Subject: Walking dinosaur for next year's range

Hello,

We supply toys to a large discount chain, and our prices are renegotiated every year. For the next range we need a walking tyrannosaur that a child runs by wire from a handset: one button to walk, one to roar, with eyes that light up. We expect to sell 200,000 a year. It sits at the cheap end of the shelf, so cost matters more than anything except safety. Every extra part or minute of assembly comes back to us in the next price round.

The animal must stay within 320 mm long, 110 mm wide and 215 mm high, to suit the chain's carton. The handset has to suit a child's hand: at most 145 x 65 x 32 mm. Everything together, with cells, should weigh under 500 g. It runs on three AA cells (4.5 V), which the chain sells beside it. Please allow at least 0.7 m of cable.

It should walk on hard indoor floors at 30 mm/s or better without falling over. Children will hold the legs while it runs and force them by hand, and that must not break it. The arms should pose by hand and stay put.

For strength, allow 50 N down on the back, 30 N on an arm at the shoulder, 29 N down near the tip of the tail and 29 N sideways on a foot. It has to pass EN 71-1, including sharp points, and IEC 62115 for the battery compartment.

Your usual factory can make it: a toy plant with its own toolroom, moulding, decorating and assembly lines, and the normal local suppliers of castings, pressings, springs, turned parts, electronics, textiles and packaging.

Regards,
Purchasing

---

**What the brief asks of the machine**

Price points to one motor, no sensors, and small pieces that serve on either side. The mass limit calls for thin, hollow shells. I budget 245 g for the walker, 50 g for handset and cable and 69 g for cells: 364 g.

The worst walking load comes when the toy pushes against a wall until its foot slips. With a friction of 0.8, that is 0.8 x 2.4 N = 1.9 N at the foot. The abuse loads go through the hips, tail root and shoulders.

**How it walks, and where things go**

| Choice | Taken | Alternative, and why it loses |
|---|---|---|
| Gait | Legs swing in turn; one-way rollers in the soles | Lifting the feet: they stand 64 mm apart and are about 30 mm wide, so the body would have to shift some 17 mm sideways at each step |
| Ankle | Link keeps the sole level | Rigid ankle: over 46 mm between rollers, a 12.8° swing lifts one end by 10 mm |
| Cells | In the handset | In the body: 28% more to carry, and the gearbox with its bearings already takes 31 of the 36 mm between the hip recesses |
| Motor | Fore and aft, behind the hips | Across: 37 mm over shaft and tabs, in those 36 mm |
| Reduction | Face gear and three spur stages | Worm: at the same 87:1 and 30% efficiency it gives 18 mN·m, below the 20 that I size for |

**Legs, cranks and rollers**

Each leg swings on a post 69 mm above the floor. A crank pin with a 4 mm throw, 18 mm above the hip, works in a slot in the leg. The ankle is 36 mm below the hip, so the foot's stroke is 2 x 36 x 4/18 = 16 mm. Ratchet and play take about 2.3 mm. Two strokes a turn give 27.4 mm, or 36 mm/s at 80 rpm.

Each foot has two 12 mm rollers. The front one carries a rubber tyre and a 16-tooth ratchet, and a pawl falls into it by its own weight. The advancing foot rolls while the other grips.

The level link hangs 12 mm ahead of the hip, parallel to the leg. Four pivots with 0.15 mm of play each allow 0.6/12 rad = 2.9° of pitch, so their bores taper with their pins to keep the play that small.

**Torque, and a leg held by a child**

The ratchets let the toy walk whichever way the crank shaft turns, so I size for the worse way, in which a leg pushes while its crank pin passes 14 mm from the hip. Pushing at the slip limit then takes 1.9 N x 36 mm x 4/14 = 20 mN·m at the crank. A 130-size motor should give about 0.7 mN·m at 7,000 rpm on 4.5 V. Stages of 10:24, 10:30, 10:34 and 9:32 make 87:1. At 60% efficiency that is 37 mN·m at 80 rpm.

With a leg held, the stalled motor would put over 100 mN·m into the crank. So the output wheel is loose on the crank shaft, and a spring presses it onto six 30° ridges. Lifted against 15 N at a 4.15 mm radius, greased ridges slip at 45 to 55 mN·m. Friction of bore and teeth brings this to an estimated 50 to 70, above the walking torque and below stall. At 70 mN·m the crank pin carries 70/4 = 17.5 N in mid-swing, and more toward the ends. The last stage has the coarser module, 0.6, for its 70/9.6 = 7.3 N of tooth load.

**Where a child's force goes**

- Foot: 29 N acts 60 mm below the hip. On the 10 mm post's 98 mm³ section modulus that makes 18 MPa. ABS yields at about 40. Ribs back the post inside the torso.
- Back: 50 N plus the toy's weight on one leg, 10.8 mm out from the post's root, makes 6 MPa.
- Tail: a 3 mm lug, half on each tail shell, sits between torso posts. 29 N x 81 mm on the 85 mm³ left beside its holes makes 28 MPa.
- Arm: 30 N at its outermost plate, 14 mm from the chest, on a 6 mm peg makes 20 MPa. A 6 N spring holds the pose, and curved lugs stop the arm at ±30°.

**Materials and tooling at 200,000 a year**

This volume pays for steel moulds, and moulding puts armour, bosses and bearings into the shells. Body and limb shells part on planes along the animal and draw sideways, with 1.5 mm walls, at least 1° of draft on armour and 0.6° on posts.

| Pieces | Material | Process |
|---|---|---|
| Torso, head, tail, arm, leg, foot and handset shells; cell door, gearbox case, teeth, knob, key caps | ABS | Injection moulding |
| Motor pinion, crown, second and third gears, clutch hub, cranks, links, rollers, pawls | Acetal | Injection moulding |
| Output gear | PA6, to slide on its acetal mates | Injection moulding |
| Tongue; cable grommets | TPU | Injection moulding; grommets onto the cable |
| Tyres | TPE | Injection moulding |
| Eyeballs | Polystyrene | Injection moulding |
| Crank shaft | C10C steel, zinc plated | Cold heading |
| Springs | Spring steel | Coiling |
| Cell contacts | Brass C260, nickel plated | Stamping |
| Boards | FR4 | Etching, soldering |

Bought parts are the motor, 20 mm speaker, two 3 mm LEDs, slide switch, two push switches, connectors, cable and wire, nine 2 x 20 mm pins, 36 tapping screws, and the door's screw and nut.

**Wires and handset**

A four-core cable, 0.8 m long and 2.5 mm across, carries plus, minus and the two key signals. A grommet at each end takes the pull. Inside, every lead to a board ends in a keyed plug, and no two plugs on one board have the same number of ways, so none can be swapped.

The three cells lie side by side. Their door hooks in at one end and has a captive screw at the other, running in a steel nut. A resettable fuse belongs on the key board, and another guards the motor. Like the sound chip and transistors, they are not in the model yet.

**Building and opening it**

1. Load gears, clutch and motor into one case half and close it. Press on the cranks; flats on the shaft set them half a turn apart.
2. Build head, tail, feet and handset as separate units, and fit each arm to its torso half.
3. Lay board, gearbox, switch, cable, head and tail in the left torso half, push in the plugs and close it with screws from the right.
4. Hang inner legs, links and feet, then close the legs.

Cells change with one screw. The gearbox is reached by opening the torso.

**Check against the brief**

- Animal's size: met, about 287 x 97 x 192 mm; the limit is 320 x 110 x 215.
- Handset: met, 128 x 56 x 28 mm over cable sleeve and keys, of the 145 x 65 x 32 allowed.
- Mass: met on the 364 g budget; heavy cells and finished shells may bring it to about 420 g, still under 500.
- Three AA cells, 4.5 V: met.
- Cable: met, 0.8 m where at least 0.7 is asked.
- Speed: 36 mm/s calculated; to be tested, also on tired cells.
- Staying upright: to be tested. I estimate the centre of mass 9 mm ahead of the hips, which leaves 9 mm to the rearmost toe roller at full swing.
- Forced legs: missed at the ends of the swing, elsewhere to be tested. The clutch needs its grease; dry, it slips only near motor stall. At either end of the swing the crank is at dead centre, so a leg forced there loads pin and slot without slipping the clutch, and a child could break them. Before release for tooling, each leg's slot, still rigid in the model below, must yield on a spring, whatever the crank's position, until the leg meets a stop on the torso; this adds parts and assembly time. Still to be worked out are a spring that stays firm under the 1.9 N x 36/14 = 4.9 N of walking, then gives at least 8 mm either way without overloading pin or slot; room for it in the leg; and the place and strength of the stops.
- Posed arms: to be tested.
- Roar and lit eyes: speaker and lamps are drawn, but the sound board still carries only its sockets. Its chip, transistors and fuse, and the key board's fuse, must be chosen and placed before release; then to be tested.
- 50, 30, 29 and 29 N: to be tested, tail lug and hip first; the stresses worked out above stay below yield.
- EN 71-1 and IEC 62115: tooth tips are rounded to 0.8 mm and the door's screw is captive; to be tested.
- Cost: not costed. Parts, moulds and assembly minutes have to be priced before tooling starts, with the leg springs and stops included.

Trade-offs I accept: it cannot steer. The soles clear the floor by only 0.9 mm, so it will drag on a rug. The body can pitch by up to 2.9°. The last gear pair has a low contact ratio, about 1.2 with all play taken up.

design.py (build123d, millimetres) builds the pieces and their assembly, and ends with product, the parts list, where each made piece names the folder of its shop programs. Its other words: bodies: what moves as one, the first standing still; joins: how the copies of a body hold; joints: a tree, each at 0 in the pose drawn; stops: copies that meet at the end of a range; loops: pins that close a linkage; couples: gears, screws, belts and cables; followers: pushed along until they touch; rolls: how it runs on the floor; cables: drawn only; order: each copy with the way it comes from, and how far; show: about six seconds of the product at work; set: formed after fitting; along: threaded on before the wire is fixed; yearly: how many are made in a year; spec: the ratings, loads, sizes and flows of such a product; turn: leaves its place by turning; drives: what moves each axis. Part 1 of 4:

FILE: design.py
"""A walking toy dinosaur, run by wire from a handset. It faces -x; x = 0 lies under the hip axis."""

import functools
import itertools
import math
from bisect import bisect

from build123d import *


def polar(at, distance, degrees):
    """The place in the side view that lies at a distance and an angle from another."""
    return at[0] + distance * math.cos(math.radians(degrees)), at[1] + distance * math.sin(math.radians(degrees))


# ---------------------------------------------------------------- moulding
WALL = 1.5
DRAFT, PIN_DRAFT = 2, 0.6  # degrees: on armour and walls; on posts and holes
RIM_LEAN = 0.04  # slope of a shell where it meets its seam
PAST = 1.0  # a form runs so far past its seam before it is trimmed
BEVEL_SLOPE = 0.8  # run for each unit of rise, on the edges of armour
GATE_POCKET_W, GATE_POCKET_DEEP = 1.6, 0.5  # across a hub's end: the gate's vestige lies in it, under the face that rubs
SECTIONS = 26
S = "smooth"  # marks a point of an outline that a spline runs through

# ---------------------------------------------------------------- body forms
# A form is its rows and the depths of its two round ends. A row is a section from the belly seam (x, z) to the back
# seam (x, z), its half width, where it is widest (0 belly, 1 back), and how full it is below and above (0.55 is an ellipse).
HEAD = ((
    (-113.5, 135.5, -119.3, 169, 3.5, 0.8, 0.8, 0.6),
    (-111.3, 131.5, -116.3, 173, 8.5, 0.8, 0.74, 0.5),
    (-107.5, 129, -111, 177, 12, 0.75, 0.68, 0.42),
    (-102, 127.5, -103.5, 180.5, 14.2, 0.68, 0.66, 0.42),
    (-94, 129, -94, 180.5, 16, 0.62, 0.68, 0.45),
    (-85, 129.5, -83, 180.5, 17.5, 0.56, 0.7, 0.5),
    (-76, 126.5, -72, 182, 19, 0.5, 0.7, 0.62),
    (-66, 119, -61, 182, 20, 0.5, 0.66, 0.68),
    (-56, 114, -53, 178, 19.8, 0.5, 0.64, 0.66),
    (-46, 118, -46, 168, 17.5, 0.5, 0.64, 0.62),
    (-37.5, 128, -39, 157, 11.5, 0.5, 0.62, 0.62),
    (-31, 138, -33, 150, 5, 0.5, 0.6, 0.6)), (0, 0))
TORSO = ((
    (-69, 129, -43, 156, 15, 0.48, 0.6, 0.55),
    (-64.5, 120, -33, 146, 16.5, 0.48, 0.64, 0.55),
    (-62.5, 112, -23, 139, 19.5, 0.48, 0.7, 0.6),
    (-62, 101, -12, 135, 22.3, 0.48, 0.72, 0.6),
    (-56, 86, -1, 131, 24.5, 0.48, 0.7, 0.6),
    (-45, 76, 9, 124.5, 26, 0.5, 0.66, 0.6),
    (-29, 69.5, 19, 116.5, 26.5, 0.52, 0.64, 0.6),
    (-13, 63, 30, 110, 26, 0.54, 0.62, 0.6),
    (5, 57.5, 42, 102, 23.5, 0.52, 0.66, 0.6),
    (25, 52.5, 51, 90, 19.5, 0.48, 0.62, 0.56),
    (46, 48.5, 62, 81, 15, 0.42, 0.46, 0.52),
    (62, 45, 72, 76.5, 12.6, 0.38, 0.42, 0.52),
    (76, 42.5, 83, 72.5, 11, 0.38, 0.42, 0.52)), (0, 0))
TAIL = ((
    (62, 45, 72, 76.5, 12.6, 0.38, 0.42, 0.52),
    (76, 42.5, 83, 72.5, 11, 0.38, 0.42, 0.52),
    (92, 41.5, 95, 68, 9.5, 0.38, 0.42, 0.55),
    (108, 41.5, 108, 65, 8.2, 0.38, 0.42, 0.55),
    (124, 44, 121, 63.5, 7, 0.38, 0.42, 0.55),
    (139, 49, 134, 64, 5.8, 0.4, 0.44, 0.55),
    (152, 55, 146, 66, 4.8, 0.5, 0.55, 0.55),
    (157, 60, 153, 66.5, 3.2, 0.5, 0.55, 0.55)), (0, 0))
# Where the tail's armour bands meet: belly (x, z), back (x, z), half width. The first two bands belong to the torso.
BAND_LINES = ((36, 50.5, 55, 86, 19), (53, 47, 66, 79.5, 15.8), (70, 43.5, 78, 74, 13.3), (85, 41.7, 89.5, 70, 11.8), (100, 41.3, 101.5, 66.5, 10.4),
              (114, 42, 113, 64.3, 9.2), (128, 45, 124.5, 63.5, 8.2), (141, 49.7, 136, 64.2, 7.2), (153, 55.5, 147, 66, 6.3))
BAND_GAP = 1.2
TAIL_CAP = ((144, 66.5, 2.5), (146, 69, 1.5), (160, 69.5, 1), (165.5, 67, 0.8), (164, 63.5, 1.5), (157, 57.5, 2), (151, 58.5, 5.5), (147, 64, 5.5),
            (159, 65.5, 4), (159, 62, 4))
TAIL_DISC_AT = (151, 58.5)
# The leg is drawn about its hip, swung back; its rows run from the front seam to the rear one.
LEG_LINES = ((-19.5, 34.5, 23, 34.5), (-19.8, 6, 21.5, 6), (-20.5, -4, 16, -4), (-21.5, -13, 9.5, -13), (-21, -22, 10, -22), (-17.5, -29, 15, -29),
             (-14, -35, 17, -35), (-10.5, -51.5, 17.5, -51.5))
LEG_ENDS = (21, 10)
LEG_OUT = (tuple((*line, half, 0.55, low, high)
                 for line, (half, low, high) in zip(LEG_LINES, ((12, 0.58, 0.62), (11.8, 0.62, 0.64), (11.3, 0.66, 0.68), (10.7, 0.66, 0.75),
                     (10.5, 0.64, 0.82), (10.5, 0.64, 0.86), (10.5, 0.64, 0.86), (10.5, 0.64, 0.82)))), LEG_ENDS)
LEG_IN = (tuple((*line, 10.5, 0.55, 0.75, 0.82) for line in LEG_LINES), LEG_ENDS)
# The foot is drawn about the floor under its ankle; its form runs below the sole, which trims it.
FOOT = ((
    (-52.5, -4, -52, 9, 9, 0.4, 0.8, 0.66),
    (-51, -4, -49.3, 16, 13.5, 0.3, 0.8, 0.66),
    (-47.5, -4, -45, 21.5, 14.8, 0.24, 0.8, 0.72),
    (-40, -4, -39, 24.5, 15.2, 0.2, 0.8, 0.78),
    (-28, -4, -28, 24.5, 15.2, 0.2, 0.8, 0.8),
    (-12, -4, -12, 24.5, 15.2, 0.2, 0.8, 0.82),
    (4, -4, 4, 27, 15.2, 0.18, 0.8, 0.8),
    (16, -4, 16, 28.5, 14, 0.18, 0.8, 0.68),
    (25.5, -4, 24, 22, 11, 0.22, 0.8, 0.64),
    (31, -4, 29.5, 13, 8, 0.35, 0.8, 0.62),
    (35.5, -4, 35, 6.5, 5.5, 0.5, 0.8, 0.62)), (0, 0))
# The shoulder blade is a cushion that lies in the torso's side.
BLADE = (((-49.5, 116, -43, 139, 15.5, 0.55, 0.55, 0.6), (-34, 108, -28.5, 135, 16.3, 0.52, 0.55, 0.6), (-21.5, 104.5, -14, 131, 16.8, 0.5, 0.55, 0.6)),
         (11, 7))
BLADE_ROOT = 10

# ---------------------------------------------------------------- armour
# Plates are (rise, outline in x and z); bosses are corners (x, z, depth). The right side mirrors the left
HEAD_PLATES = {
    "upper lip": (1.7, ((-127, 170.5), (-116.5, 170.5), (-112.5, 167.5, S), (-108, 165, S), (-100.5, 164, S), (-90, 165), (-91.5, 159),
                        (-112, 157), (-127, 160))),
    "snout rib": (1.2, ((-103.5, 179), (-99.5, 180.5), (-96.5, 175, S), (-93.5, 169.5, S), (-92, 164), (-95, 163.5), (-97.5, 170, S), (-100.5, 175, S))),
    "lower lip": (1.5, ((-122, 135.5), (-115, 136), (-104, 136.5, S), (-89.5, 137), (-86, 139.5), (-77.5, 147), (-85, 156), (-122, 144))),
    "jaw plate": (1.9, ((-85.5, 146.5), (-79, 150.5), (-66, 151.5), (-60, 137), (-69, 132.5), (-72.5, 129.5), (-86.5, 139.5))),
    "jaw frame": (2.4, ((-84.5, 146.5), (-79, 150), (-67, 150.5), (-62.5, 137.5), (-69.5, 133)), 0.5),
    "jaw hinge plate": (1.1, ((-69.5, 133.5), (-57.5, 138.5), (-59.5, 129), (-63.5, 125.5))),
    "speaker plate": (2.9, ((-68.5, 149.5), (-57.5, 152.5), (-55, 146, S), (-54, 139.5), (-52, 136.5), (-60.5, 136.5), (-65.5, 139.5, S), (-68, 145, S)), 0.7),
    "temple plate": (1.8, ((-62, 164), (-54, 166.5), (-52.5, 156.5), (-56, 151.5), (-62.5, 151.5)), 0),
    "temple inlay": (2.4, ((-58, 162.5), (-55.5, 163.5), (-54, 156.5), (-57, 154), (-59, 158)), 0),
    "crown": (1.3, ((-80, 179.5), (-76, 177), (-56, 175), (-49.5, 171), (-43, 171.5), (-52, 188), (-80, 188))),
    "upper nape ring": (1.6, ((-49, 159), (-46.5, 155.5), (-36, 162), (-38.5, 166))),
    "lower nape ring": (1.2, ((-46, 141.5), (-43, 138.5), (-28, 150), (-31, 154))),
    "chin keel": (0.9, ((-118, 137.5), (-112.5, 136.5), (-109.5, 131.5), (-103.5, 128.5), (-103, 123), (-116, 127))),
    "throat keel": (0.8, ((-96, 126), (-94, 131), (-85, 132.5), (-75.5, 129.5), (-64, 121), (-68, 116))),
}
SNOUT_SCALES = (
    ((-106, 178), (-101.5, 173.5), (-109.5, 172.5)),
    ((-110, 171), (-105, 172), (-104.5, 166.5), (-109, 168)),
    ((-104, 172), (-101, 172.5), (-100.5, 166), (-104, 166.5)),
    ((-100.5, 172.5), (-98.5, 170), (-96.5, 165.5), (-99.5, 166)),
    ((-93, 174.5), (-88, 173), (-88.5, 172), (-92.5, 171.5)),
    ((-92, 170.5), (-87.5, 171.5), (-87, 167), (-90.5, 166)),)
HEAD_BOSSES = {
    "nose": ((-117, 172.5, 0.5), (-114.5, 177.5, 0.5), (-106.5, 182.5, 0.5), (-104.5, 182.5, 6.5), (-104.5, 179.5, 10), (-108.5, 171.5, 12.5),
             (-108, 168.5, 14), (-109.5, 168, 14), (-115, 171, 8), (-113.5, 176, 6), (-113, 168.5, 11.5), (-101, 182, 0.5)),
    "nose bridge": ((-104, 182.5, 6), (-104.5, 179, 10), (-87, 172, 14.5), (-85, 176, 12), (-80, 181, 5), (-103, 182.5, 0.5), (-79, 182.5, 0.5)),
    "brow": ((-86.5, 173.5, 13.5), (-75.5, 173.5, 16.5), (-67, 174, 19), (-59.5, 174, 20), (-81.5, 177.5, 16.5), (-73, 180, 20), (-63.5, 179.5, 22),
             (-73.5, 184, 9), (-72, 183, 14), (-64.5, 182.5, 17), (-78, 182.5, 4), (-59, 182, 8)),
    "lower lid": ((-86, 174, 13.5), (-75.5, 174, 16.5), (-67, 174.5, 19), (-59.5, 175, 20), (-78.5, 168, 20.5), (-68.5, 169.5, 22.5), (-66, 167.5, 23),
                  (-59, 168.5, 23), (-86.5, 166.5, 17), (-77.5, 166, 19), (-63, 163, 22), (-58.5, 163.5, 22)),
    "brow heel": ((-57.5, 176.5, 17), (-54, 174, 17.5), (-53, 169.5, 19), (-55.5, 165, 20.5), (-59, 168.5, 21.5), (-62.5, 172, 19), (-60.5, 164.5, 20)),
    "cheek": ((-82, 162, 22.5), (-65.5, 162.5, 24.5), (-64.5, 155, 24.5), (-70, 152, 24.5), (-77.5, 156.5, 23), (-93.5, 161, 17), (-90, 164.5, 16.5),
              (-83.5, 167.5, 17), (-66.5, 167, 20), (-61, 163, 21), (-61.5, 156, 23), (-57.5, 151.5, 22), (-65.5, 150, 24), (-76.5, 151, 23),
              (-82, 156.5, 21.5), (-88.5, 159, 19), (-89.5, 163, 19.5), (-85.5, 164, 21)),
    "ear": ((-51, 165, 15), (-47.5, 161.5, 16), (-43, 157.5, 17), (-41, 153, 17), (-42, 148.5, 17.5), (-47, 145, 18.5), (-52, 146, 20), (-54.5, 152, 21),
            (-52, 157, 20.5), (-47, 151.5, 20)),
}
CHEEK_SCALES = (
    ((-82.5, 161.5), (-78, 161.5), (-78.5, 160), (-82.5, 159.5)),
    ((-77, 162), (-74.5, 162), (-74.5, 160), (-77.5, 160)),
    ((-73.5, 162), (-70, 162.5), (-70, 160.5), (-73.5, 160)),
    ((-69, 162.5), (-66, 162.5), (-66, 160.5), (-69, 160.5)),
    ((-81.5, 159), (-78, 159), (-77, 156)),
    ((-77, 159), (-74, 159.5), (-73.5, 156), (-76, 155.5)),
    ((-73, 159.5), (-71, 159.5), (-70.5, 155.5), (-72.5, 156)),
    ((-70, 159.5), (-68.5, 159.5), (-68, 155.5), (-69.5, 156)),
    ((-67.5, 159.5), (-65.5, 160), (-64.5, 156), (-67, 155.5)),
    ((-75.5, 155), (-71, 155), (-70, 152.5), (-74.5, 153)),
    ((-69.5, 155), (-65.5, 155), (-68.5, 152.5)),)
JAW_RECESS = ((-81.5, 146), (-70, 147), (-66, 137.5), (-69, 135))
JAW_SCALES = (
    ((-80, 145.5), (-77, 145.5), (-78, 144)),
    ((-76, 145.5), (-73.5, 146), (-73.5, 144), (-75.5, 143), (-77.5, 143.5)),
    ((-72.5, 145.5), (-71, 146), (-69, 141.5), (-71.5, 140), (-74.5, 142.5), (-73, 143.5)),
    ((-70.5, 139.5), (-69, 140.5), (-67, 137.5), (-69, 136.5)),)
MOUTH = ((-128, 165.5), (-116.5, 165.5), (-110.5, 163.5, S), (-103.5, 161, S), (-95, 161, S), (-88, 159, S), (-83, 156.5), (-82.5, 152, S), (-84.5, 148),
         (-91, 143.5, S), (-100, 141, S), (-108.5, 140, S), (-114.5, 140.5), (-128, 140))
EYE_SOCKET = ((-85.5, 173.5), (-81.5, 175.2, S), (-76.5, 176.4, S), (-71, 175.8, S), (-67.5, 174), (-71.5, 171.5, S), (-77, 170.5, S), (-81.5, 171.7, S))
EYE_AT, SOUND_HOLES_AT = (-76, 173), (-61.5, 147)
NOSE_SLOT = ((-114, 178.8), (-113.2, 177.4), (-107.2, 181.2), (-108, 182.6))
CREST = (  # three fins on the seam
    ((-97, 180), (-91.5, 186.5, S), (-84.5, 189.5), (-83, 188.5), (-85, 180)),
    ((-78, 181), (-71, 188.5, S), (-62, 192), (-60.5, 191), (-61.5, 180)),
    ((-56, 178), (-52, 182), (-38.5, 179.5), (-38, 178), (-43, 167), (-50, 167)))
KEEL_HALF = 10.3  # the keels of chest and belly end in a blunt land at this depth
BREAST_TOOTH_END, THIGH_KEEL_HALF = 11.3, 4.5  # so do the zigzag's inner tooth and the thigh's keel, where a hand grips the toy
TORSO_PLATES = {
    "throat plate": (0.6, ((-70, 122), (-62.5, 124), (-60.5, 119.5), (-70, 118)), 0),
    "keel": (1.8, ((-68, 100.5), (-61.5, 103.5), (-60, 95), (-55.5, 86.5), (-49, 79.5), (-60, 76)), 0, KEEL_HALF),
    "breast plate": (1.0, ((-70, 116), (-60, 117.5), (-54.5, 122.5), (-48.5, 125), (-45, 120), (-38, 111.5), (-40, 94.5), (-47, 82), (-54.5, 84.5), (-68, 85))),
    "breast rib": (1.7, ((-60.5, 101.5), (-58.5, 108), (-58, 116.5), (-52, 117.5), (-51, 107), (-53.5, 107), (-54, 115), (-56, 114.5),
                         (-56.5, 107), (-58.5, 100)), 0),
    "breast bolt": (1.6, ((-57.5, 94), (-56, 93.5), (-53.5, 99), (-50, 99), (-50, 89.5), (-55, 89.5)), 0),
    "breast zigzag": (1.5, ((-61.5, 96.5), (-59, 96.2), (-55.5, 94), (-56, 99), (-60, 98.5)), 0),
    "breast tooth": (1.4, ((-61, 97), (-59, 93), (-56.5, 93), (-56.5, 97)), 0, BREAST_TOOTH_END),
    "neck plate": (1.0, ((-62.5, 123), (-59.5, 128), (-56, 124), (-60.5, 121))),
    "neck shield": (1.1, ((-56.5, 135), (-49.5, 135), (-50, 128), (-54, 131), (-57.5, 129.5))),
    "collar": (1.6, ((-49.5, 133), (-45, 138.5), (-40, 140), (-43, 135.5), (-47.5, 131))),
    "flank plate": (1.1, ((-26.5, 109.5), (-14.5, 128), (16, 120), (24, 109), (-2, 97), (-19.5, 91.5), (-23.5, 95.5), (-31, 89), (-34.5, 95.5), (-33.5, 99.5))),
    "saddle": (2.0, ((-25.5, 110.5), (-15, 128), (-14, 134), (-10, 141), (32, 116), (23, 108.5), (8, 108), (7.5, 114.5), (4, 115.5), (-3.5, 107.5), (-7, 109.5),
                     (-3, 119), (-7, 121.5), (-16.5, 112), (-22.5, 108)), 0.8),
    "saddle crest": (2.6, ((-11, 131), (-11, 140), (22, 122), (18, 114.5), (3, 123))),
    "rib plate": (0.9, ((-32.5, 88), (-24.5, 93.5), (-21, 90.5), (-20, 79.5), (-25, 74.5), (-36.5, 79.5))),
    "belly plate": (1.6, ((-55, 75), (-46, 79), (-42.5, 80), (-38, 76.5), (-35, 79), (-26, 74.5), (-20.5, 71), (-21, 60))),
    "belly keel": (2.4, ((-45, 72), (-41.5, 75.5), (-31.5, 72), (-23, 68.5), (-26, 62)), 1.2, KEEL_HALF),
    "rump plate": (1.5, ((22, 113), (22, 120), (52, 104), (58, 88), (50, 86.5), (42, 97), (32, 104))),
    "haunch plate": (1.0, ((30, 100), (40, 95), (48, 85), (46, 76), (30, 78))),
    "neck ring 1": (2.2, ((-36, 136.5), (-33.5, 135), (-26, 147), (-28.5, 148.5)), 0),
    "neck ring 2": (2.3, ((-31, 133), (-28.5, 131.5), (-21, 143.5), (-23.5, 145)), 0),
    "neck ring 3": (2.4, ((-25.5, 130), (-23, 128.5), (-15.5, 140.5), (-18, 142)), 0),
    "belly rib 1": (1.0, ((-21, 61.5), (-17.5, 60.5), (-13, 71.5), (-16.5, 72.5)), 0),
    "belly rib 2": (1.0, ((-16, 59.5), (-12.5, 58.5), (-8, 69.5), (-11.5, 70.5)), 0),
    "belly rib 3": (1.0, ((-11, 58), (-7.5, 57), (-3, 68), (-6.5, 69)), 0),
    "belly rib 4": (1.0, ((-6, 56.5), (-2.5, 55.5), (2, 66.5), (-1.5, 67.5)), 0),
    "belly rib 5": (1.0, ((-1, 55), (2.5, 54), (7, 65), (3.5, 66)), 0),
}
TORSO_BOSSES = {
    "breastbone": ((-65, 113.5, 2.5), (-65, 105, 2.5), (-63, 115.5, 6), (-62.5, 106.5, 7), (-60, 115.5, 6), (-60, 106.5, 7)),
    "collar bone": ((-55.5, 120.5, 17.5), (-53, 123.5, 18), (-48, 125.5, 19), (-44.5, 120.5, 21), (-42, 114, 23), (-50, 114, 21.5),
                    (-52, 119, 21.5), (-49, 120.5, 23)),
    "neck strut": ((-57, 128.5, 14.5), (-55, 131, 18.5), (-49, 125, 21.5), (-54.5, 122.5, 20.5), (-57, 127.5, 18), (-48.5, 128.5, 17.5), (-55, 124, 16)),
    "blade ridge": ((-43, 135, 17), (-37.5, 139.5, 15), (-31.5, 138, 17), (-17.5, 129.5, 21), (-20, 125, 24.5), (-32.5, 130, 24), (-41.5, 133.5, 20.5),
                    (-36, 135, 21), (-36, 139, 8), (-15, 132, 11)),
    "flank spike": ((-33, 99.5, 25), (-23.5, 101.5, 26.5), (-22, 96.5, 27), (-30.5, 88.5, 24.5), (-33.5, 97.5, 28), (-26, 99, 28.5)),
    "fang rib": ((-23.5, 93.5, 26), (-20, 91.5, 26.5), (-23.5, 82, 23.5), (-25, 83, 23.5), (-23.5, 91.5, 28.5), (-25, 83, 25)),
    "spine": ((-5, 134.5, 3.5), (0, 134, 3), (14, 125.5, 3), (20, 119, 3.5), (14, 119, 5.5), (-3, 129, 5.5)),
    "rump fin": ((27, 113, 3), (30.5, 111.5, 8), (38.5, 109.5, 8), (43.5, 105, 8), (45.5, 99.5, 5), (42, 95, 9), (39.5, 103, 11), (26, 107, 11)),
    "hip spike": ((39, 75, 17), (41.5, 74.5, 19), (45, 67, 24.5), (44.5, 63, 24.5), (37.5, 61.5, 23), (34, 65.5, 18), (37.5, 68, 25.5),
                  (39, 63.5, 25), (48, 66, 13)),
    "root spur": ((49, 89.5, 9), (53.5, 90.5, 11), (55, 88, 11), (47.5, 80, 14), (41, 82, 16)),
}
NECK_POCKETS = (((-61.5, 123.1), (-59.4, 126.6), (-57.3, 124.2), (-60.4, 122.1)), ((-55, 133.6), (-50.7, 133.8), (-50.9, 130.3), (-54.2, 132)))
KEEL_GROOVE = ((-66, 99.5), (-62.8, 100), (-60.8, 92.8), (-58, 87.3), (-61, 85.5))
RUMP_TEETH = ((34.5, 101, 40), (37.5, 96.5, 28), (39.5, 91.5, 18), (41, 86.5, 10))  # place and way of each step in the edge behind the thigh
BLADE_LEAF = ((-33, 118), (-30.5, 123.5), (-28.5, 119, S), (-28.5, 114.5), (-32.5, 111))
LEG_PLATES = {
    "thigh band": (0.9, ((-15, 31), (-12, 30), (-11.5, 27.5), (-5, 29, S), (2.5, 28.5, S), (10, 26, S), (15.5, 21.5), (27, 21), (18, 39), (-8, 40))),
    "thigh front": (0.4, ((-24, 31), (-13, 31), (-9.5, 22), (-9.5, 10), (-24, 10)), 0),
    "cap border": (1.1, ((-1, 6.5), (-6, 6.5, S), (-10.5, 10.5, S), (-12, 17, S), (-10, 23, S), (-4.5, 26, S), (3.5, 26, S), (12, 22.5, S), (17, 15.5, S),
                         (18, 6.5), (11.5, 6), (8.5, 10, S), (5, 11, S), (1.5, 9.5, S))),
    "hip cap": (1.9, ((-2.5, 7.5), (-6.5, 7.5, S), (-10, 11, S), (-11.5, 17, S), (-10, 22, S), (-5, 24.5, S), (2, 24.5, S), (9.5, 21.5, S), (14, 15, S),
                      (14.5, 8), (11, 8), (8, 11, S), (4.5, 12.5, S), (0, 10.5, S))),
    "thigh plate": (1.6, ((-28, 11), (-17, 11.5), (-10.5, 9), (-9, 6), (-10, 1), (1.5, -10), (-3, -15), (-11, -9, S), (-16, -2.5, S), (-18.5, 4), (-28, 4)),
                    0.9),
    "thigh keel": (1.3, ((-28, 7), (-18.5, 7), (-20.5, -14.5), (-28, -15)), 0, THIGH_KEEL_HALF),
    "thigh inlay": (0.7, ((-18.5, -1), (-16, -6, S), (-10.5, -12, S), (-1.5, -18.5), (-1, -23.5), (-9, -19.5), (-11, -19.5), (-19.5, -13)), 0.6),
    "shin plate": (1.7, ((-23, -30), (-19.5, -30.5), (-16.5, -29, S), (-12.5, -24, S), (-9.5, -19.5), (0, -25.5), (0, -32.5), (-3.5, -39.5, S),
                         (-3.5, -48), (-10, -45), (-15, -45))),
    "calf plate": (1.0, ((2, -26), (7.5, -26.5), (12, -38), (8.5, -44), (11.5, -51), (4, -49.5), (1, -38.5, S))),
}
LEG_BOSSES = {
    "cap stud": ((-1, 6.5, 11.5), (2, 10, 12), (5.5, 11.5, 12), (10, 9, 11.5), (7.5, 5, 11.5), (3, 3, 11.5), (4.5, 9, 14), (2, 5.5, 13.5)),
    "upper calf spike": ((2.5, -30.5, 11), (6.5, -27, 10.5), (9.5, -31, 10.5), (6, -34.5, 11), (7.2, -32, 14.2), (8.4, -31.2, 14.2), (8.2, -32.6, 14.2)),
    "lower calf spike": ((5, -36, 11), (8, -34, 11), (11, -38, 10.5), (8.5, -41, 11), (9.1, -39, 13.7), (10.2, -38.2, 13.7), (10.1, -39.6, 13.7)),
    "knee block": ((-25, -15, 2), (-25.5, -16.5, 6), (-23, -16, 7), (-20.5, -26.5, 7), (-24, -26.5, 5.5), (-23.5, -26.5, 2), (-17, -16, 7.5), (-15, -27, 7)),
    "knee guard": ((-26, -9.5, 0.5), (-22.5, -5, 0.5), (-25.5, -17, 0.5), (-25, -9.5, 3.5), (-24.5, -17, 3.5), (-20, -6, 5), (-20, -17, 5)),
}
INNER_SPIKES = (((3.5, -29.5, 11), (6.5, -26.5, 10.5), (10, -29, 10.5), (7, -31.5, 11), (8, -30, 13.2), (9.2, -29.2, 13.2), (9, -30.6, 13.2)),
                ((11.5, -34, 11), (12.5, -31.5, 10), (15, -35, 9), (12.5, -38, 10.5), (12.7, -35.4, 12.7), (13.9, -34.7, 12.7),
                 (13.7, -36.2, 12.7)))  # above and behind the ankle screw
KNEE_SPIKE = ((-32, -16), (-28.5, -16), (-27, -18), (-22.5, -17), (-22, -26), (-27.5, -24.5, S), (-31.5, -20.5, S))
KNEE_DISC_AT, HEEL_DISC_AT = (3, -18.5), (13.5, -45)
FOOT_PLATES = {
    "toe cap": (0.6, ((-49, -2), (-49, 8), (-45, 12), (-43, 16, S), (-38.5, 18), (-37, 16), (-34, -2))),
    "toe knuckle": (0.9, ((-48.5, 10), (-47.5, 15.5, S), (-44, 20.5), (-40.5, 21, S), (-36, 17), (-39, 18.5), (-43.5, 16.5, S), (-45.5, 12.5))),
    "side plate": (1.0, ((-36, -2), (-37.5, 16), (-20.5, 16.5), (-10, 15), (0.5, 17), (-0.5, 15), (-3.5, 15), (-6.5, 13.5), (-4.5, 11.5), (-7, 9.5), (-10, 10),
                         (-10.5, 7.5), (-8.5, 6), (-9, 3.5), (-11.5, 3), (-11, -2)), 0.4),
    "instep plate": (0.8, ((-35.5, 24.5), (-25, 23), (-28.5, 21.5), (-38, 23))),
    "outer heel arc": (0.6, ((-4, -2), (-2, 8, S), (3, 14.5, S), (10, 20), (13, 14.5), (19, -2))),
    "inner heel arc": (1.2, ((2, -2), (4, 9, S), (11.5, 16.5), (20.5, -2))),
    "heel inlay": (0.8, ((15, 15.5), (21, 11.5, S), (26.5, 5.5), (19.5, 6), (15, 13)), 0.5),
    "heel plate": (1.5, ((14, 26), (15, 33), (28, 26), (32.5, 13), (34, -2), (30, -2), (27.5, 11, S), (22, 21, S))),
}
FOOT_PANEL = ((-34.5, 12.5), (-22.5, 15.5), (-10, 10.5), (-11.5, 3.5), (-32.5, 3))
FOOT_BOSSES = {
    "claw": ((-56, 0, 2.5), (-56, 6, 2.5), (-53.5, 14, 2.5), (-49, 21, 2.5), (-44.5, 24, 2.5), (-53.5, 0, 7.5), (-53, 8, 7.5), (-50.5, 15, 7.5), (-46, 21, 7),
             (-42, 0, 7.5), (-42, 22, 7)),
    "claw rib": ((-55.4, -0.5, 5.2), (-55.2, 7, 5.2), (-52.6, 14.6, 5.2), (-48.1, 21.2, 5.2), (-44, 21.5, 5.4), (-44, -0.5, 5.4)),
    "toe block": ((-43, 27.6, 3.4), (-37, 28, 3.4), (-43.3, 26, 4), (-36.7, 26, 4)),
    "toe ridge": ((-47, 22.5, 6), (-43, 26.5, 5), (-33, 27, 5), (-31, 24, 8), (-44, 21, 9)),
    "instep ridge": ((-35, 28.5, 2.5), (-26, 28, 3), (-19, 24, 3.5), (-20, 22, 5), (-35, 24, 5)),
}
CLAW_GROOVE = ((-57, 7), (-55.3, 7.3), (-53, 13.8), (-49.2, 19.8), (-50.3, 21), (-55, 15))
SPUR = ((15, 25), (16, 30.5), (22.5, 32.5, S), (25, 37), (27, 37), (29.3, 30, S), (29, 19))
ARM_BOSSES = {
    "shoulder frame": ((-9.5, 6.5, 8.5), (-2.5, 6.5, 11), (5, 5.5, 10), (5, -1, 10.5), (0.5, -10.5, 10.5), (-5, -9, 10.5), (-11, -6.5, 9), (-10.5, 1, 9)),
    "shoulder plate": ((-5.5, 6, 12.5), (2.5, 5, 12.5), (2, -2.5, 13), (-1, -9, 12), (-6.5, -7.5, 12), (-6.5, -2.5, 13), (-8, 6, 9.5), (-9.5, -5.5, 10)),
    "shoulder front": ((-11, 4, 0.5), (-10, 5, 5), (-9.5, 1, 7), (-10, -7, 7), (-10.5, -7, 0.5), (-11, -2.5, 0.5), (-11, -0.5, 5), (-11, -6, 5), (-7, -0.5, 7)),
    "elbow": ((-7, -8.5, 7), (0, -8.5, 9), (1.5, -14.5, 9), (-4, -19, 9), (-7.5, -13.5, 7), (-10, -6, 5.5), (-11, -10, 5.5)),
    "forearm": ((-20, -16, 0.5), (-10.5, -7.5, 0.5), (-19.5, -14, 6.5), (-9.5, -8, 6.5), (-20.5, -16.5, 10.5), (-9.5, -11, 10.5),
                (-5.5, -18, 10.5), (-18.5, -23, 10.5)),
    "wrist": ((-22, -15.5, 0.5), (-20, -13.5, 6.5), (-25.5, -17.5, 11), (-22, -16, 11.5), (-18, -24, 11.5), (-21.5, -25.5, 11), (-22.5, -15.5, 6.5)),
    "hand": ((-26, -15.5, 0.5), (-26.5, -17, 6), (-29.5, -19, 10), (-23.5, -18.5, 10), (-22, -24.5, 10), (-29, -24.5, 10), (-21.5, -16.5, 5)),
}
SHOULDER_TAB = ((-4.5, 5), (-0.5, 5), (-0.5, 0.5), (-4.5, 0.5))
SHOULDER_STEP = ((-6.2, -3), (1.2, -4), (-1.2, -8.4), (-6.2, -7.2))
FOREARM_PLATE = ((-18.5, -14.1), (-11, -9.7), (-11, -11.3), (-18.8, -15.3))
CLAW_JOINT = ((-37, -27.2), (-30.5, -27.2), (-30.5, -27.8), (-37, -27.8))
UPPER_CLAW = ((-24.5, -17), (-31.5, -15), (-37.5, -16), (-41, -18.5), (-40.7, -21), (-41.5, -23.5), (-39.5, -26.5), (-37.5, -26), (-37.5, -22),
              (-34.5, -20), (-25, -20.5))
LOWER_CLAW = ((-27, -19), (-32.5, -20), (-35, -24), (-36, -28), (-34, -32), (-31.5, -31.5), (-31.5, -27.5), (-30.5, -24.5), (-26, -24))
ELBOW_AT = (-3, -15)

FIN_HALF = 2.2
EYE_D, EYE_SEAT, EYE_FLOOR, EYE_SLANT = 5, 11, 15, 0.25  # the eyeball; the depths of its seat and of the socket's floor
SOUND_HOLE_D, SOUND_HOLE_RING = 1.4, 4.2
NECK_JOINT = ((-68, 112), (-64.3, 117), (-64.5, 123), (-57, 134), (-46, 137), (-26, 150))
TAIL_JOINT = ((68.5, 38), (79.5, 80))
JOINT_GAP = 0.15
HIP_ARCH = ((-23.5, 55), (-23.5, 76), (-19.5, 92, S), (-10, 102.5, S), (4, 106.3, S), (18, 103, S), (28, 94, S), (32, 80, S), (29, 66), (24, 48))
HIP_FLOOR = 19.5  # depth of the recess that the thigh swings in
SHOULDER, SHOULDER_Y = (-47, 100.5), 24.5
SHOULDER_D, SHOULDER_DOME = 23, 10.5
LEG_DISCS, INNER_DISCS_LESS, DISC_RISE = ((KNEE_DISC_AT, 12.8), (HEEL_DISC_AT, 10.8)), 2, 1.3
SOLE = 0.9  # the sole's height over the floor
FOOT_SIDE = ((-62, SOLE), (22, SOLE), (42, 3.5), (42, 45), (17.5, 45), (17, 27), (11.5, 19.3, S), (0, 15.5, S), (-10, 16.6, S), (-17.5, 20, S),
             (-22.5, 27), (-23, 45), (-62, 45))


# ---------------------------------------------------------------- screws, posts and pins
LEFT, RIGHT = -1, 1  # the sign of y on the animal's sides
OUTER, INNER = COVER, BASE = False, True  # the inner half of a foot, and the handset's base, take the screws' heads
PLAY, SNUG, GRIP = 0.25, 0.1, 0.1  # on the diameter: a running fit, a seat, a press fit on a knurl, splines or flats
CLOSE = 0.15  # a greased running fit whose bore tapers with its pin: the cranks' bearings and the pivots that keep the body level
NIP = 0.04  # a light push fit, for the plugs, and for the knob and the caps, which their flanges keep in
LEAD = 0.3  # the chamfer that leads a spigot, peg or shaft into its hole
SCREW_D, SCREW_L, HIP_SCREW_D = 2.3, 8, 3
SCREW_HEAD, SCREW_PITCH = 1.9, 0.45  # a tapping screw's head and pitch, in diameters
FLANGE_D, HIP_FLANGE_D, FLANGE_H = 8, 12, 0.8  # the washer heads of the screws that keep the limbs on
PILOT_D, HIP_PILOT_D, SCREW_HOLE_D = 1.9, 2.5, 2.5  # the pilots at their mouths
PILLAR_D, SPIGOT_D, SPIGOT_L = 5.8, 4.4, 1.5  # the post that takes a screw's thread
TUBE_D, WELL_D, SEAT = 7.2, 4.8, 1.6  # the post that takes its head, and the floor under the head
PEG_POST_D, PEG_D, PEG_L = 4.6, 2.2, 2.5  # a peg that grips bears on the flats of a six-sided socket, whose corners take what gives way
PIN_D, PIN_L, PIN_BOSS_D = 2, 20, 4.2  # ISO 2338 pins carry gears, rollers and pawls
RIB, LUG = 1.3, 1.5  # a rib's thickness; a lug's, on each side of the seam
DEEP = 34  # deeper than any shell

# ---------------------------------------------------------------- walking linkage
HIP, LEG_Y = (0, 69), 32
CRANK_RISE, THROW = 18, 4  # the crank shaft over the hip axis
CRANK_AT = (HIP[0], HIP[1] + CRANK_RISE)
SWING = math.degrees(math.atan(THROW / CRANK_RISE))
SHANK = 36  # from hip to ankle
ANKLE = polar((0, 0), SHANK, SWING - 90)
ANKLE_Z = HIP[1] + ANKLE[1]
LINK_SPAN = 12  # the link hangs so far ahead of hip and ankle, and keeps the foot level
LINK_AT = (HIP[0] - LINK_SPAN, HIP[1])
LINK_T, LINK_W, LINK_EYE_D, LINK_PIN_D, LINK_POST_D, LINK_JOURNAL_D = 3.5, 7, 9, 5, 8, 6
LINK_DEPTH = 3  # from the leg's seam
HIP_POST_D, HIP_HUB_D, HIP_SHOULDER, HIP_POST_END = 10, 13, 21.2, 30.5
HIP_RIB_DEPTH, HIP_CORE_END = 12, 18.8  # the ribs behind the hip keep clear of the gearbox
CRANK_D, CRANK_T, CRANK_FACE, CRANK_NECK_D = 15, 2, 19.2, 8.5
JOURNAL_D, JOURNAL = 5.6, (7.8, 15.5)  # the crank's hub runs in the gearbox, between these depths
CRANK_PIN_D, CRANK_PIN_END = 6, 26.5
END_PLAY = 0.2
LEG_PEGS, LEG_PEG_L, LEG_RIB = ((8, 26), (-14.5, 14), (14, 0), (-15.5, -21)), 4, 1.8
LEG_RIBS = (polar(ANKLE, 7, SWING + 90), (-2.8, -15.5), (13, -13), (24, 0), (-2.5, 11))  # where the ribs from the hub end
LEG_CROSS_RIBS = (-15, -29)  # the heights of the low ribs that guide the link
ANKLE_SPIGOT_L = 2.7  # brings the ankle screw's head up to the inner shin
ANKLE_SLOT = ((-7.8, -40), (14, -40), (14.6, -45), (18, -54), (-7.3, -54))
BLADE_HALF, BLADE_PEGS = 2.7, ((-6, 35), (-9.5, 25), (-2.5, 25))  # the pegs make the blade's two halves bend as one
ANKLE_BLADE = ((-14, 15.8), (-13.5, 24), (-17, 32), (-16.5, 36.5), (-13, 39), (1, 39), (4.3, 35.5), (4.3, 31), (1, 22), (1, 14.8), (-7, 15.2))

# ---------------------------------------------------------------- feet
FOOT_SCREWS = ((-34, 14.5), (9, 8))
FOOT_ROOM, FOOT_BULKHEADS = (-51.8, 34), (-11, 0.5)  # the bulkheads stand under the ankle blade
ROLLER_D, ROLLER_HALF, ROLLER_HUB_D = 12, 6, 4.8
TOE_ROLLER, HEEL_ROLLER, PAWL_AT = (-26, ROLLER_D / 2), (20, ROLLER_D / 2), (-15, 11.5)
TYRE_BORE, TYRE_HALF, HEEL_RIM_HALF, ROLLER_BORE = 8, 3, 4, 2.2
TYRE_SPLINES, SPLINE_D = 8, 1.2  # they key the tyre to its drum
RATCHET_TEETH, RATCHET_TIP, RATCHET_ROOT, RATCHET_W = 16, 4.8, 4, 2.6
PAWL_FROM = 3.7  # the pawl's blade lies beside the tyre

# ---------------------------------------------------------------- gearbox
MODULE, PRESSURE_ANGLE, SHIFT, THINNING = 0.5, 20, 0.3, 0.05
MOTOR_TEETH, CROWN_TEETH, PINION_TEETH, SECOND_TEETH, THIRD_TEETH = 10, 24, 10, 30, 34
LAST_MODULE, LAST_TEETH, OUTPUT_TEETH = 0.6, 9, 32  # the last stage bears most, and is coarser; 87 : 1 in all
LAST_DEPTH = 0.1  # its wheel's teeth are so much longer and its pinion's gaps deeper: the contact ratio is 1.3, and 1.2 with all play taken up
THIRD_WAY, SECOND_WAY, CROWN_WAY, MOTOR_WAY = 82, -17, -85.5, -20  # degrees: from the crank shaft on, each axis as seen from the one before
THIRD_AT = polar(CRANK_AT, LAST_MODULE * (OUTPUT_TEETH + LAST_TEETH) / 2, THIRD_WAY)
SECOND_AT = polar(THIRD_AT, MODULE * (THIRD_TEETH + PINION_TEETH) / 2, SECOND_WAY)
CROWN_AT = polar(SECOND_AT, MODULE * (SECOND_TEETH + PINION_TEETH) / 2, CROWN_WAY)
GEAR_HUB_D, GEAR_HUB_END, GEAR_BORE, OUTPUT_BORE = 3.9, 7.4, 2.1, 4.1
CROWN_HUB, SECOND_HUB, THIRD_HUB = (0, GEAR_HUB_END), (0, GEAR_HUB_END), (-4.2, 3.8)  # depths of the two ends
CROWN_RADII, CROWN_TIP, CROWN_ROOT, CROWN_BACK, CROWN_BACKLASH = (5.7, 6.5), 2.25, 3.3, 4.4, 0.14
SECOND_WHEEL, SECOND_PINION = (5, 7.2), (0.6, 5)  # depths of the two faces
THIRD_WHEEL, THIRD_PINION, OUTPUT_WHEEL = (1, 3.5), (-3.9, 1), (-3.6, -0.6)
# The clutch is greased, and its wheel is nylon on an acetal hub and pinion. Lifted out of its grooves against 15 N, the wheel slips at 0.05 N m
# with a friction of 0.1 and at 0.07 N m with 0.2, that of its teeth and bore counted; the motor stalls only above 0.1 N m.
CLUTCH_D, CLUTCH_T, CLUTCH_SLEEVE_D = 11, 2, 7
CLUTCH_RIDGES, RIDGE_RADII, RIDGE_H, RIDGE_TOP, RIDGE_FLANK = 6, (3.2, 5.1), 0.6, 0.6, 30  # top and flank at the mean radius
CLUTCH_SPRING = {"wire": 0.7, "outer": 5.8, "active_coils": 5, "free_length": 10.5, "fitted_length": 7}
SHAFT_D, SHAFT_HALF, COLLAR_D, COLLAR_T, HUB_SEAT_D = 4, 17, 6.4, 1, 3.3
SHAFT_END_D, SHAFT_FLAT, FLAT_FROM, CRANK_GRIP = 3, 0.5, 7.6, 0.06  # a flat on each end: the cranks fit only half a turn apart
MOTOR_D, MOTOR_FLATS, MOTOR_L, MOTOR_CAP, MOTOR_TABS = 20.1, 15.1, 25, 5, 3  # a 130-size can motor
MOTOR_SHAFT_D, MOTOR_SHAFT_L, MOTOR_BOSS_D, MOTOR_BOSS_H, MOTOR_TAB_X = 2, 9, 6.1, 1.6, 6.6
MOTOR_WINDOW = 11  # the case is open behind the end cap and on its flats, for the boss and tabs of any maker's can, and for air
MOTOR_FRONT, MOTOR_PINION = 12.5, (4, 9)  # from the crown wheel's axis
CASE = ((-14, 75.5), (-14, 80), (-11.5, 103), (-4, 110.3), (9.5, 112.5), (14, 111.3), (26.6, 98), (28.8, 94.5), (20.1, 70.5), (11, 70.2),
        (-11.5, 73.3))
CASE_HALF, CASE_BOSS_END, CASE_SPIGOT_D, CASE_SPIGOT_END = 10, 11.5, 3, 13
CASE_SCREWS, CASE_SPIGOTS = ((-10, 77), (10.5, 108.5), (12, 74)), ((-8.5, 97), (21, 99))

# ---------------------------------------------------------------- torso, tail and arms
TORSO_SCREWS = ((-33, 79), (8, 118), (26, 59))
NECK_SCREWS, TAIL_ROOT_SCREWS = ((-55, 124), (-37, 134.5)), ((68, 60.5), (69.5, 69))
NECK_LUGS = (((-62.3, 127.5), (-60, 122), (-56, 118.8), (-51, 120.5), (-49.5, 125), (-57.3, 134.3)),
             ((-46.5, 137.6), (-41, 130.5), (-35, 129.5), (-30.5, 132.5), (-30.5, 136.5), (-37.5, 143.3)))
TAIL_LUG = ((78.2, 72.2), (71, 73.5), (66.5, 72.5), (64.6, 69.5), (63.3, 62.5), (63.3, 59), (64.6, 56.9), (68, 55.6), (73.7, 55))
TAIL_RIBS = (((72, 57), (91, 55)), ((75, 69), (94, 62)))  # from the lug's root into the tail
TAIL_SCREWS, TAIL_ROOM_END = ((92, 55), (121, 53)), 153.5
PAD_D, PAD_FACE, PAD_WALL, BUSH_D, BUSH_END = 21, 24.2, 2.2, 9, 19.5  # the pad and bush that an arm turns on
ARM_SPRING = {"wire": 0.6, "outer": 7.6, "active_coils": 2.5, "free_length": 8, "fitted_length": 4}  # draws the arm onto its pad with 6 N
ARM_PEG_D, ARM_PEG_END = 6, BUSH_END - ARM_SPRING["fitted_length"]
LOWER_CLAW_RELIEF = ((-30, -21.3), (-36.5, -21.3), (-37, -33), (-30, -33))  # parts the two claws
WRIST_RIB = ((-22.5, -24), (-23.5, -16))  # parts the hollows of wrist and hand
ARM_RANGE, STOP_RADIUS, STOP_W, STOP_ARC = 30, 7, 2.2, 15  # two curved lugs of the arm run in slots of the pad
CABLE_D, CORE_D, WIRE_D = 2.5, 0.7, 1  # four cores of AWG 28 under a sheath of 0.4; the wires inside the shells are AWG 26
CABLE_EXIT, CABLE_WAY, GROMMET_RISE = (66, 43.3), 110, 8.5  # where the cable leaves the belly, and the way in
GROMMET_NECK_D, GROMMET_GAP, GROMMET_FLANGES = 4.4, 1.7, ((6, 1.4), (7, 2.2))  # the outer and the inner flange, across and thick
GROMMET_SLEEVE_D, GROMMET_SLEEVE_L = 3.7, 6.8  # across its tip, and long; the soft sleeve eases the cable's bend, and lines the hole in the belly
SWITCH_AT, SWITCH_TILT = (45.4, 57), -11  # the middle of the switch's back
SWITCH_L, SWITCH_W, SWITCH_H, SWITCH_TRAVEL, SWITCH_PIN_PITCH = 8.5, 3.7, 3.5, 2, 2.5
LEVER_L, LEVER_X, LEVER_Y = 4, 2, 1.5
KNOB_X, KNOB_Y, KNOB_FROM, KNOB_TO = 4.4, 3.6, 4, 13.5
KNOB_WINGS, KNOB_OVERTRAVEL = (3, 6.4, 1.1), 0.4  # the wings keep the knob inside the belly
BOARD_AT, BOARD_DEPTH, BOARD_SIZE, BOARD_T = (-27.5, 104), 7.6, (24, 36), 1.6
BOARD_SCREWS = ((-8.5, 9), (8.5, -9))
# Every lead ends in a keyed plug, JST ZH, and no two on a board have the same number of ways.
PLUG_PITCH, SOCKET_PIN_D, SOCKET_PIN_L, SOCKET_HOLE_D = 1.5, 0.5, 2.7, 0.7
SOCKET_FACES, SOCKET_H, SOCKET_WALL, SOCKET_FLOOR, PLUG_TOP, PLUG_KEY = (-2.2, 1.3), 4.5, 0.5, 1.3, 5.7, 0.6  # from the row of pins and the board
BOARD_SOCKETS = {"cable": (-0.5, -14.2, 0, 4), "switch": (-9, -14.2, 0, 3), "motor": (-9.3, -3, 90, 2),
                 "head": (-6, 15, 0, 5)}  # first pin, the row's way, pins

# ---------------------------------------------------------------- head
HEAD_SCREWS = ((-96, 174.5), (-53.5, 167), (-68, 129), (-41, 151))
HEAD_RIBS = (((-58.5, 130.8), HEAD_SCREWS[2]), ((-42.2, 138), HEAD_SCREWS[3]))  # from the lugs' roots to the posts
NECK_NOTCH = ((-54.3, 133), (-49.3, 133), (-49.3, 139.5), (-54.3, 139.5))  # the wires' way to the head
CHEEK_CORE = ((-81, 148), (-56, 148), (-56, 164.3), (-81, 164.3))  # the cheek is cored only behind the mouth
EYE_FLANGE_D, EYE_FLANGE_T, EYE_FRONT, EYE_BORE = 7.4, 1, 17.5, 3.2
LED_D, LED_FLANGE_D, LED_FLANGE_T, LED_LEGS, LED_LEG_L = 3, 3.8, 1, 2.5, 4  # one in each eyeball
SPEAKER_AT, SPEAKER_SEAT, SPEAKER_D, SPEAKER_H, SPEAKER_RIM = (-61, 149), 15, 20, 4, 1.6
SPEAKER_GASKET, SPEAKER_TRAY, SPEAKER_FLOOR, SPEAKER_CUP, SPEAKER_TAG_Y = 0.5, 2, 14.6, 10, -6.15
# A row of teeth is a plate, laid out from the corner of the mouth forward: its place and tilt, its half widths, its teeth (place, length), its ears
# and the wall at its back, which stops short of the tongue
UPPER_JAW = {"at": (-84, 161.5), "way": 169, "facing": -1, "ears": (6, 25), "throat": 6.8,
             "widths": ((-6, 14.8), (0, 14.3), (6, 13.1), (12, 12), (18, 10.6), (22, 9.6), (26, 7.8), (29, 5.7), (31, 3.8)),
             "teeth": ((1, 6), (6.5, 6.5), (12, 8.2), (18, 9.8), (23, 9.3), (26.7, 8), (29.7, 6.6))}
LOWER_JAW = {"at": (-84, 143), "way": 190, "facing": 1, "ears": (6, 20), "throat": 5.6,
             "widths": ((-4, 14.4), (0, 13.9), (6, 12.5), (12, 11.1), (18, 9.6), (22, 8.1), (25, 6.4), (27, 4.6), (28, 3.2)),
             "teeth": ((3.5, 6.2), (8.5, 5.7), (13.5, 6.2), (18.5, 6.8), (23.3, 5.3), (26.5, 4.6))}
GUM_T, EAR_RISE, EAR_D = 1.4, 5, 5.4
TOOTH_W, TOOTH_T, TOOTH_TIP, TOOTH_R = 8, 3, (1.45, 1.65), 0.8  # a tip so round doesn't enter the sharp-point gauge of EN 71-1
TONGUE = (((-112, 144.1, -112, 147, 5.2, 0.5, 0.6, 0.6), (-105, 144.2, -105.2, 147.3, 6, 0.5, 0.6, 0.6), (-97, 146.6, -97.9, 149.7, 6.8, 0.5, 0.6, 0.6),
           (-88, 149.7, -88.6, 152.8, 7.2, 0.5, 0.6, 0.6), (-80, 150.1, -80, 153.1, 7, 0.5, 0.6, 0.6), (-74, 150.4, -74, 153.1, 5, 0.5, 0.6, 0.6)), (4, 2))
TONGUE_ROOT, TONGUE_PEGS = ((-79, 151.5), (-75, 151.5), (-73, 147), (-73, 138), (-79, 138)), ((-76, 147), (-76, 141))

# ---------------------------------------------------------------- handset
HANDSET_AT, HANDSET_TURN = (185, -70), 180
HANDSET_L, HANDSET_W, HANDSET_R, HANDSET_EDGE, BASE_DEEP, COVER_DEEP = 120, 56, 10, 3, 18, 7.5
HANDSET_SCREWS = tuple((x, z) for x in (-51, 51) for z in (-19, 19))
CELL_D, CELL_L, CELL_NUB_D, CELL_NUB_L, CELL_PITCH = 14.3, 50.3, 5.1, 1.2, 14.9  # IEC LR6 (AA)

CELL_SPRING = {"wire": 0.5, "outer": 4.6, "active_coils": 4, "free_length": 6.8, "fitted_length": 4.2}
CONTACT_T, CONTACT_W, CONTACT_H, PIP_D, PIP_H = 0.3, 11, 12, 2.2, 0.5  # a pip meets a cell's plus pole, or centres a spring
TAB_W, TAB_L, TAB_EYE, TAB_EYE_D, TAB_BEND = 3.6, 5.5, 3.8, 1.6, 60  # a contact's tab passes the bay's floor and is bent over
CONTACT_ROWS = (1, -0.5)  # the middles of the end contact and the bridge, in rows of cells
BAY_X, BAY_W, BAY_FLOOR, BAY_LIP = 14, 45, 1.7, 1.4
BAY_L = CELL_L + CELL_SPRING["fitted_length"] + 2 * CONTACT_T + PIP_H
CELL_DEPTH = BAY_FLOOR + CELL_D / 2 + SNUG
# The cell door hooks under the base at one end. At the other it has a captive screw (IEC 62115), which runs in a steel nut.
DOOR_ENDS, DOOR_W, DOOR_EAR_D, DOOR_CUP_D, DOOR_CUP = (BAY_X - 34, BAY_X + 30), 48, 10, 8, 2.2
DOOR_HOOKS, HOOK_W, HOOK_L, HOOK_T, DOOR_SWING = (-12, 12), 8, 2.5, 1.3, 25
DOOR_SCREW_AT, DOOR_HOLE_D, DOOR_WELL_D = (BAY_X + 34.5, 0), 2.1, 5.5  # the screw's thread is wider than the hole, and its waist turns in it
CAPTIVE_D, CAPTIVE_PITCH, CAPTIVE_L, CAPTIVE_THREAD, CAPTIVE_WAIST, CAPTIVE_HEAD = 2.5, 0.45, 8, 3, 1.8, (5, 2.1)
NUT_FLATS, NUT_T, NUT_SEAT, NUT_BOSS_D = 5, 2, 10.3, 8.4  # ISO 4032 M2.5
KEYPAD_AT, KEYPAD_DEPTH, KEYPAD_SIZE, KEYPAD_SCREWS = (-39, 0), 6.1, (26, 29), ((-1, 0), (9.5, -6))
KEYPAD_SOCKETS = {"cable": (-10, -2.25, 90, 4), "cells": (10.2, 4.6, 90, 2)}
KEYS = {"walk": (0, -10), "roar": (0, 10)}
TACT_W, TACT_H, TACT_BODY_H, TACT_BUTTON_D, TACT_RIM, TACT_SQUARE, TACT_PINS, TACT_TRAVEL = 6, 7.3, 3.5, 3.5, 4.3, 2.4, (6.5, 4.5), 0.25
TACT_HOLE_D = 1.1
CAP_D, CAP_FLANGE_D, CAP_FLANGE, CAP_TOP = 12, 14, 9.9, 14.5  # heights over the board

# ---------------------------------------------------------------- sculpting tools
# Every shell is built on the -y side of its seam, so "depth" is the way out of the mould.


def blend(rows, count):
    """Rows at even steps, on curves that pass through the given ones and never overshoot them."""
    steps = [math.hypot(max(math.dist(a[:2], b[:2]), math.dist(a[2:4], b[2:4])), b[4] - a[4]) for a, b in zip(rows, rows[1:])]
    rates = [[(v - u) / h for u, v in zip(a, b)] for a, b, h in zip(rows, rows[1:], steps)]
    slopes = [rates[0], *([2 * p * q / (p + q) if p * q > 0 else 0 for p, q in zip(a, b)] for a, b in zip(rates, rates[1:])), rates[-1]]
    out = []
    for i in range(count):
        s, k = i * sum(steps) / (count - 1), 0
        while k < len(steps) - 1 and s > steps[k]:
            s, k = s - steps[k], k + 1
        t, h = s / steps[k], steps[k]
        out.append([(1 + 2 * t) * (1 - t) ** 2 * a + t * (1 - t) ** 2 * h * p + t * t * (3 - 2 * t) * b + t * t * (t - 1) * h * q
                    for a, b, p, q in zip(rows[k], rows[k + 1], slopes[k], slopes[k + 1])])
    return out


@functools.cache
def stations(form, grow=0):
    """The sections of a form, grown by a plate's rise or shrunk by a wall, with its round ends."""
    (rows, domes), out = form, []
    for k, row in enumerate(rows):
        before, after = rows[max(k - 1, 0)], rows[min(k + 1, len(rows) - 1)]
        belly, back = Vector(row[:2]), Vector(row[2:4])
        across = (back - belly).normalized()
        runs = [Vector(after[i:i + 2]) - Vector(before[i:i + 2]) for i in (0, 2)]
        slant = [min(run.length / abs(run.cross(across).Z), 2) for run in runs]
        swell = min(math.hypot(1, (after[4] - before[4]) * 2 / abs((runs[0] + runs[1]).cross(across).Z)), 2)
        if row[4] + grow * swell > 0.8 and (back - belly).length + grow * sum(slant) > 1.5:
            out.append((belly - across * grow * slant[0], back + across * grow * slant[1], row[4] + grow * swell, *row[5:]))
    for dome in domes:
        belly, back, half, *shape = out.pop(0)
        middle, along = (belly + back) / 2, (back - belly).normalized().cross(Vector(0, 0, 1))
        along *= math.copysign(1, along.dot(out[0][0] + out[0][1] - belly - back))
        if dome:
            tips = [(middle + along * ((dome + grow) * (1 - math.sqrt(1 - f * f)) - grow), f) for f in (0.1, 0.25, 0.4, 0.55, 0.7, 0.82, 0.92, 0.98, 1)]
            out = [(tip + (belly - middle) * f, tip + (back - middle) * f, half * f ** 0.75, *shape) for tip, f in tips] + out
        else:
            out.insert(0, (belly - along * max(grow, 0), back - along * max(grow, 0), half, *shape))
        out.reverse()
    return blend([(belly.X, belly.Y, back.X, back.Y, *rest) for belly, back, *rest in out], SECTIONS)


def poles(row, past):
    """Control points of a section, from belly seam over the flank to back seam."""
    x0, z0, x1, z1, half, widest, low, high = row
    lean = min(RIM_LEAN * (half + past) / math.dist((x0, z0), (x1, z1)), 0.6 * min(widest * (1 - low), (1 - widest) * (1 - high)))
    net = ((0, 0), (lean, low), (widest * (1 - low), 1), (widest + (1 - widest) * high, 1), (1 - lean, high), (1, 0))
    return [Vector(x0 + (x1 - x0) * s, past - (half + past) * t, z0 + (z1 - z0) * s) for s, t in net]


@functools.cache
def flank(form, grow=0):
    """One half of a smooth body; it runs a little past its seam."""
    nets = [poles(row, PAST - grow / 10) for row in stations(form, grow)]
    for end, beside, dome in zip((0, -1), (1, -2), form[1]):
        inward = (nets[beside][0] + nets[beside][-1] - nets[end][0] - nets[end][-1]).normalized()
        nets[end] = [p + inward * (PAST - p.Y) * RIM_LEAN * (not dome) for p in nets[end]]  # a blunt end needs draft too
    return Solid.make_loft([Wire([Edge.make_bspline(net, [0, 0, 0, 0, 0.5, 0.5, 1, 1, 1, 1], 3), Edge.make_line(net[-1], net[0])]) for net in nets])


def depth_at(form, level, x, z):
    """How deep the skin, grown to a level, lies at a place in the side view; 0 beyond its outline."""
    rows = stations(form, level)
    sides = [(r[2] - r[0]) * (z - r[1]) - (r[3] - r[1]) * (x - r[0]) for r in rows]
    for a, b, u, v in zip(rows, rows[1:], sides, sides[1:]):
        if u * v > 0:
            continue
        p = poles([m + (n - m) * u / (u - v) for m, n in zip(a, b)], PAST)
        across = p[5] - p[0]
        want = (Vector(x, PAST, z) - p[0]).dot(across)
        if 0 < want < across.dot(across):
            crown = (p[2] + p[3]) / 2
            net = (*p[:3], crown) if want < (crown - p[0]).dot(across) else (crown, *p[3:])
            curve = lambda values, t: sum(w * k * t ** i * (1 - t) ** (3 - i) for i, (w, k) in enumerate(zip(values, (1, 3, 3, 1))))
            reach = [(q - p[0]).dot(across) for q in net]
            return max(curve([-q.Y for q in net], bisect(range(500), want, key=lambda k: curve(reach, k / 500)) / 500), 0)
    return 0


def area_of(outline):
    return sum(a[0] * b[1] - b[0] * a[1] for a, b in zip(outline, (*outline[1:], outline[0]))) / 2


def inset(outline, by):
    """The outline moved inward by a distance, with mitred corners."""
    turn, out = math.copysign(1, area_of(outline)), []
    for k, p in enumerate(outline):
        a, b = outline[k - 1], outline[(k + 1) % len(outline)]
        (ux, uz), (vx, vz) = (((q[0] - r[0]) / math.dist(q[:2], r[:2]), (q[1] - r[1]) / math.dist(q[:2], r[:2])) for q, r in ((p, a), (b, p)))
        mitre = turn * by / (1 + ux * vx + uz * vz)
        out.append((p[0] - (uz + vz) * mitre, p[1] + (ux + vx) * mitre, *p[2:]))
    return out


def edges_of(outline, depth):
    """The outline at a depth: lines from corner to corner, splines through the points marked S."""
    points = [Vector(p[0], -depth, p[1]) for p in outline]
    corners = [k for k, p in enumerate(outline) if len(p) == 2]
    runs = [(points * 2)[a:b + 1] for a, b in zip(corners, (*corners[1:], corners[0] + len(points)))]
    return [Edge.make_spline(run) if len(run) > 2 else Edge.make_line(*run) for run in runs]


def ring(outline, depth):
    return Wire(edges_of(outline, depth))


def prism(outline, low, high, draft=DRAFT, true_at=0):
    """The outline drawn from one depth to another, narrowing outward by its draft."""
    return Solid.make_loft([ring(inset(outline, (depth - true_at) * math.tan(math.radians(draft))), depth) for depth in (low, high)], ruled=True)


def post(at, d, low, high, draft=PIN_DRAFT):
    """A round post or hole across the body: d at the depth low, narrowing toward high."""
    taper = abs(high - low) * math.tan(math.radians(draft))
    plane = Plane((at[0], -low, at[1]), x_dir=(0.6, 0, 0.8), z_dir=(0, low - high, 0))
    return Solid.make_cone(d / 2, d / 2 - taper, abs(high - low), plane) if draft else Solid.make_cylinder(d / 2, abs(high - low), plane)


def spigot(at, d, root, tip):
    """A post with a lead-in at its tip."""
    stud = post(at, d, root, tip)
    return stud.chamfer(LEAD, None, [stud.edges().filter_by(GeomType.CIRCLE).sort_by(SortBy.RADIUS)[0]])
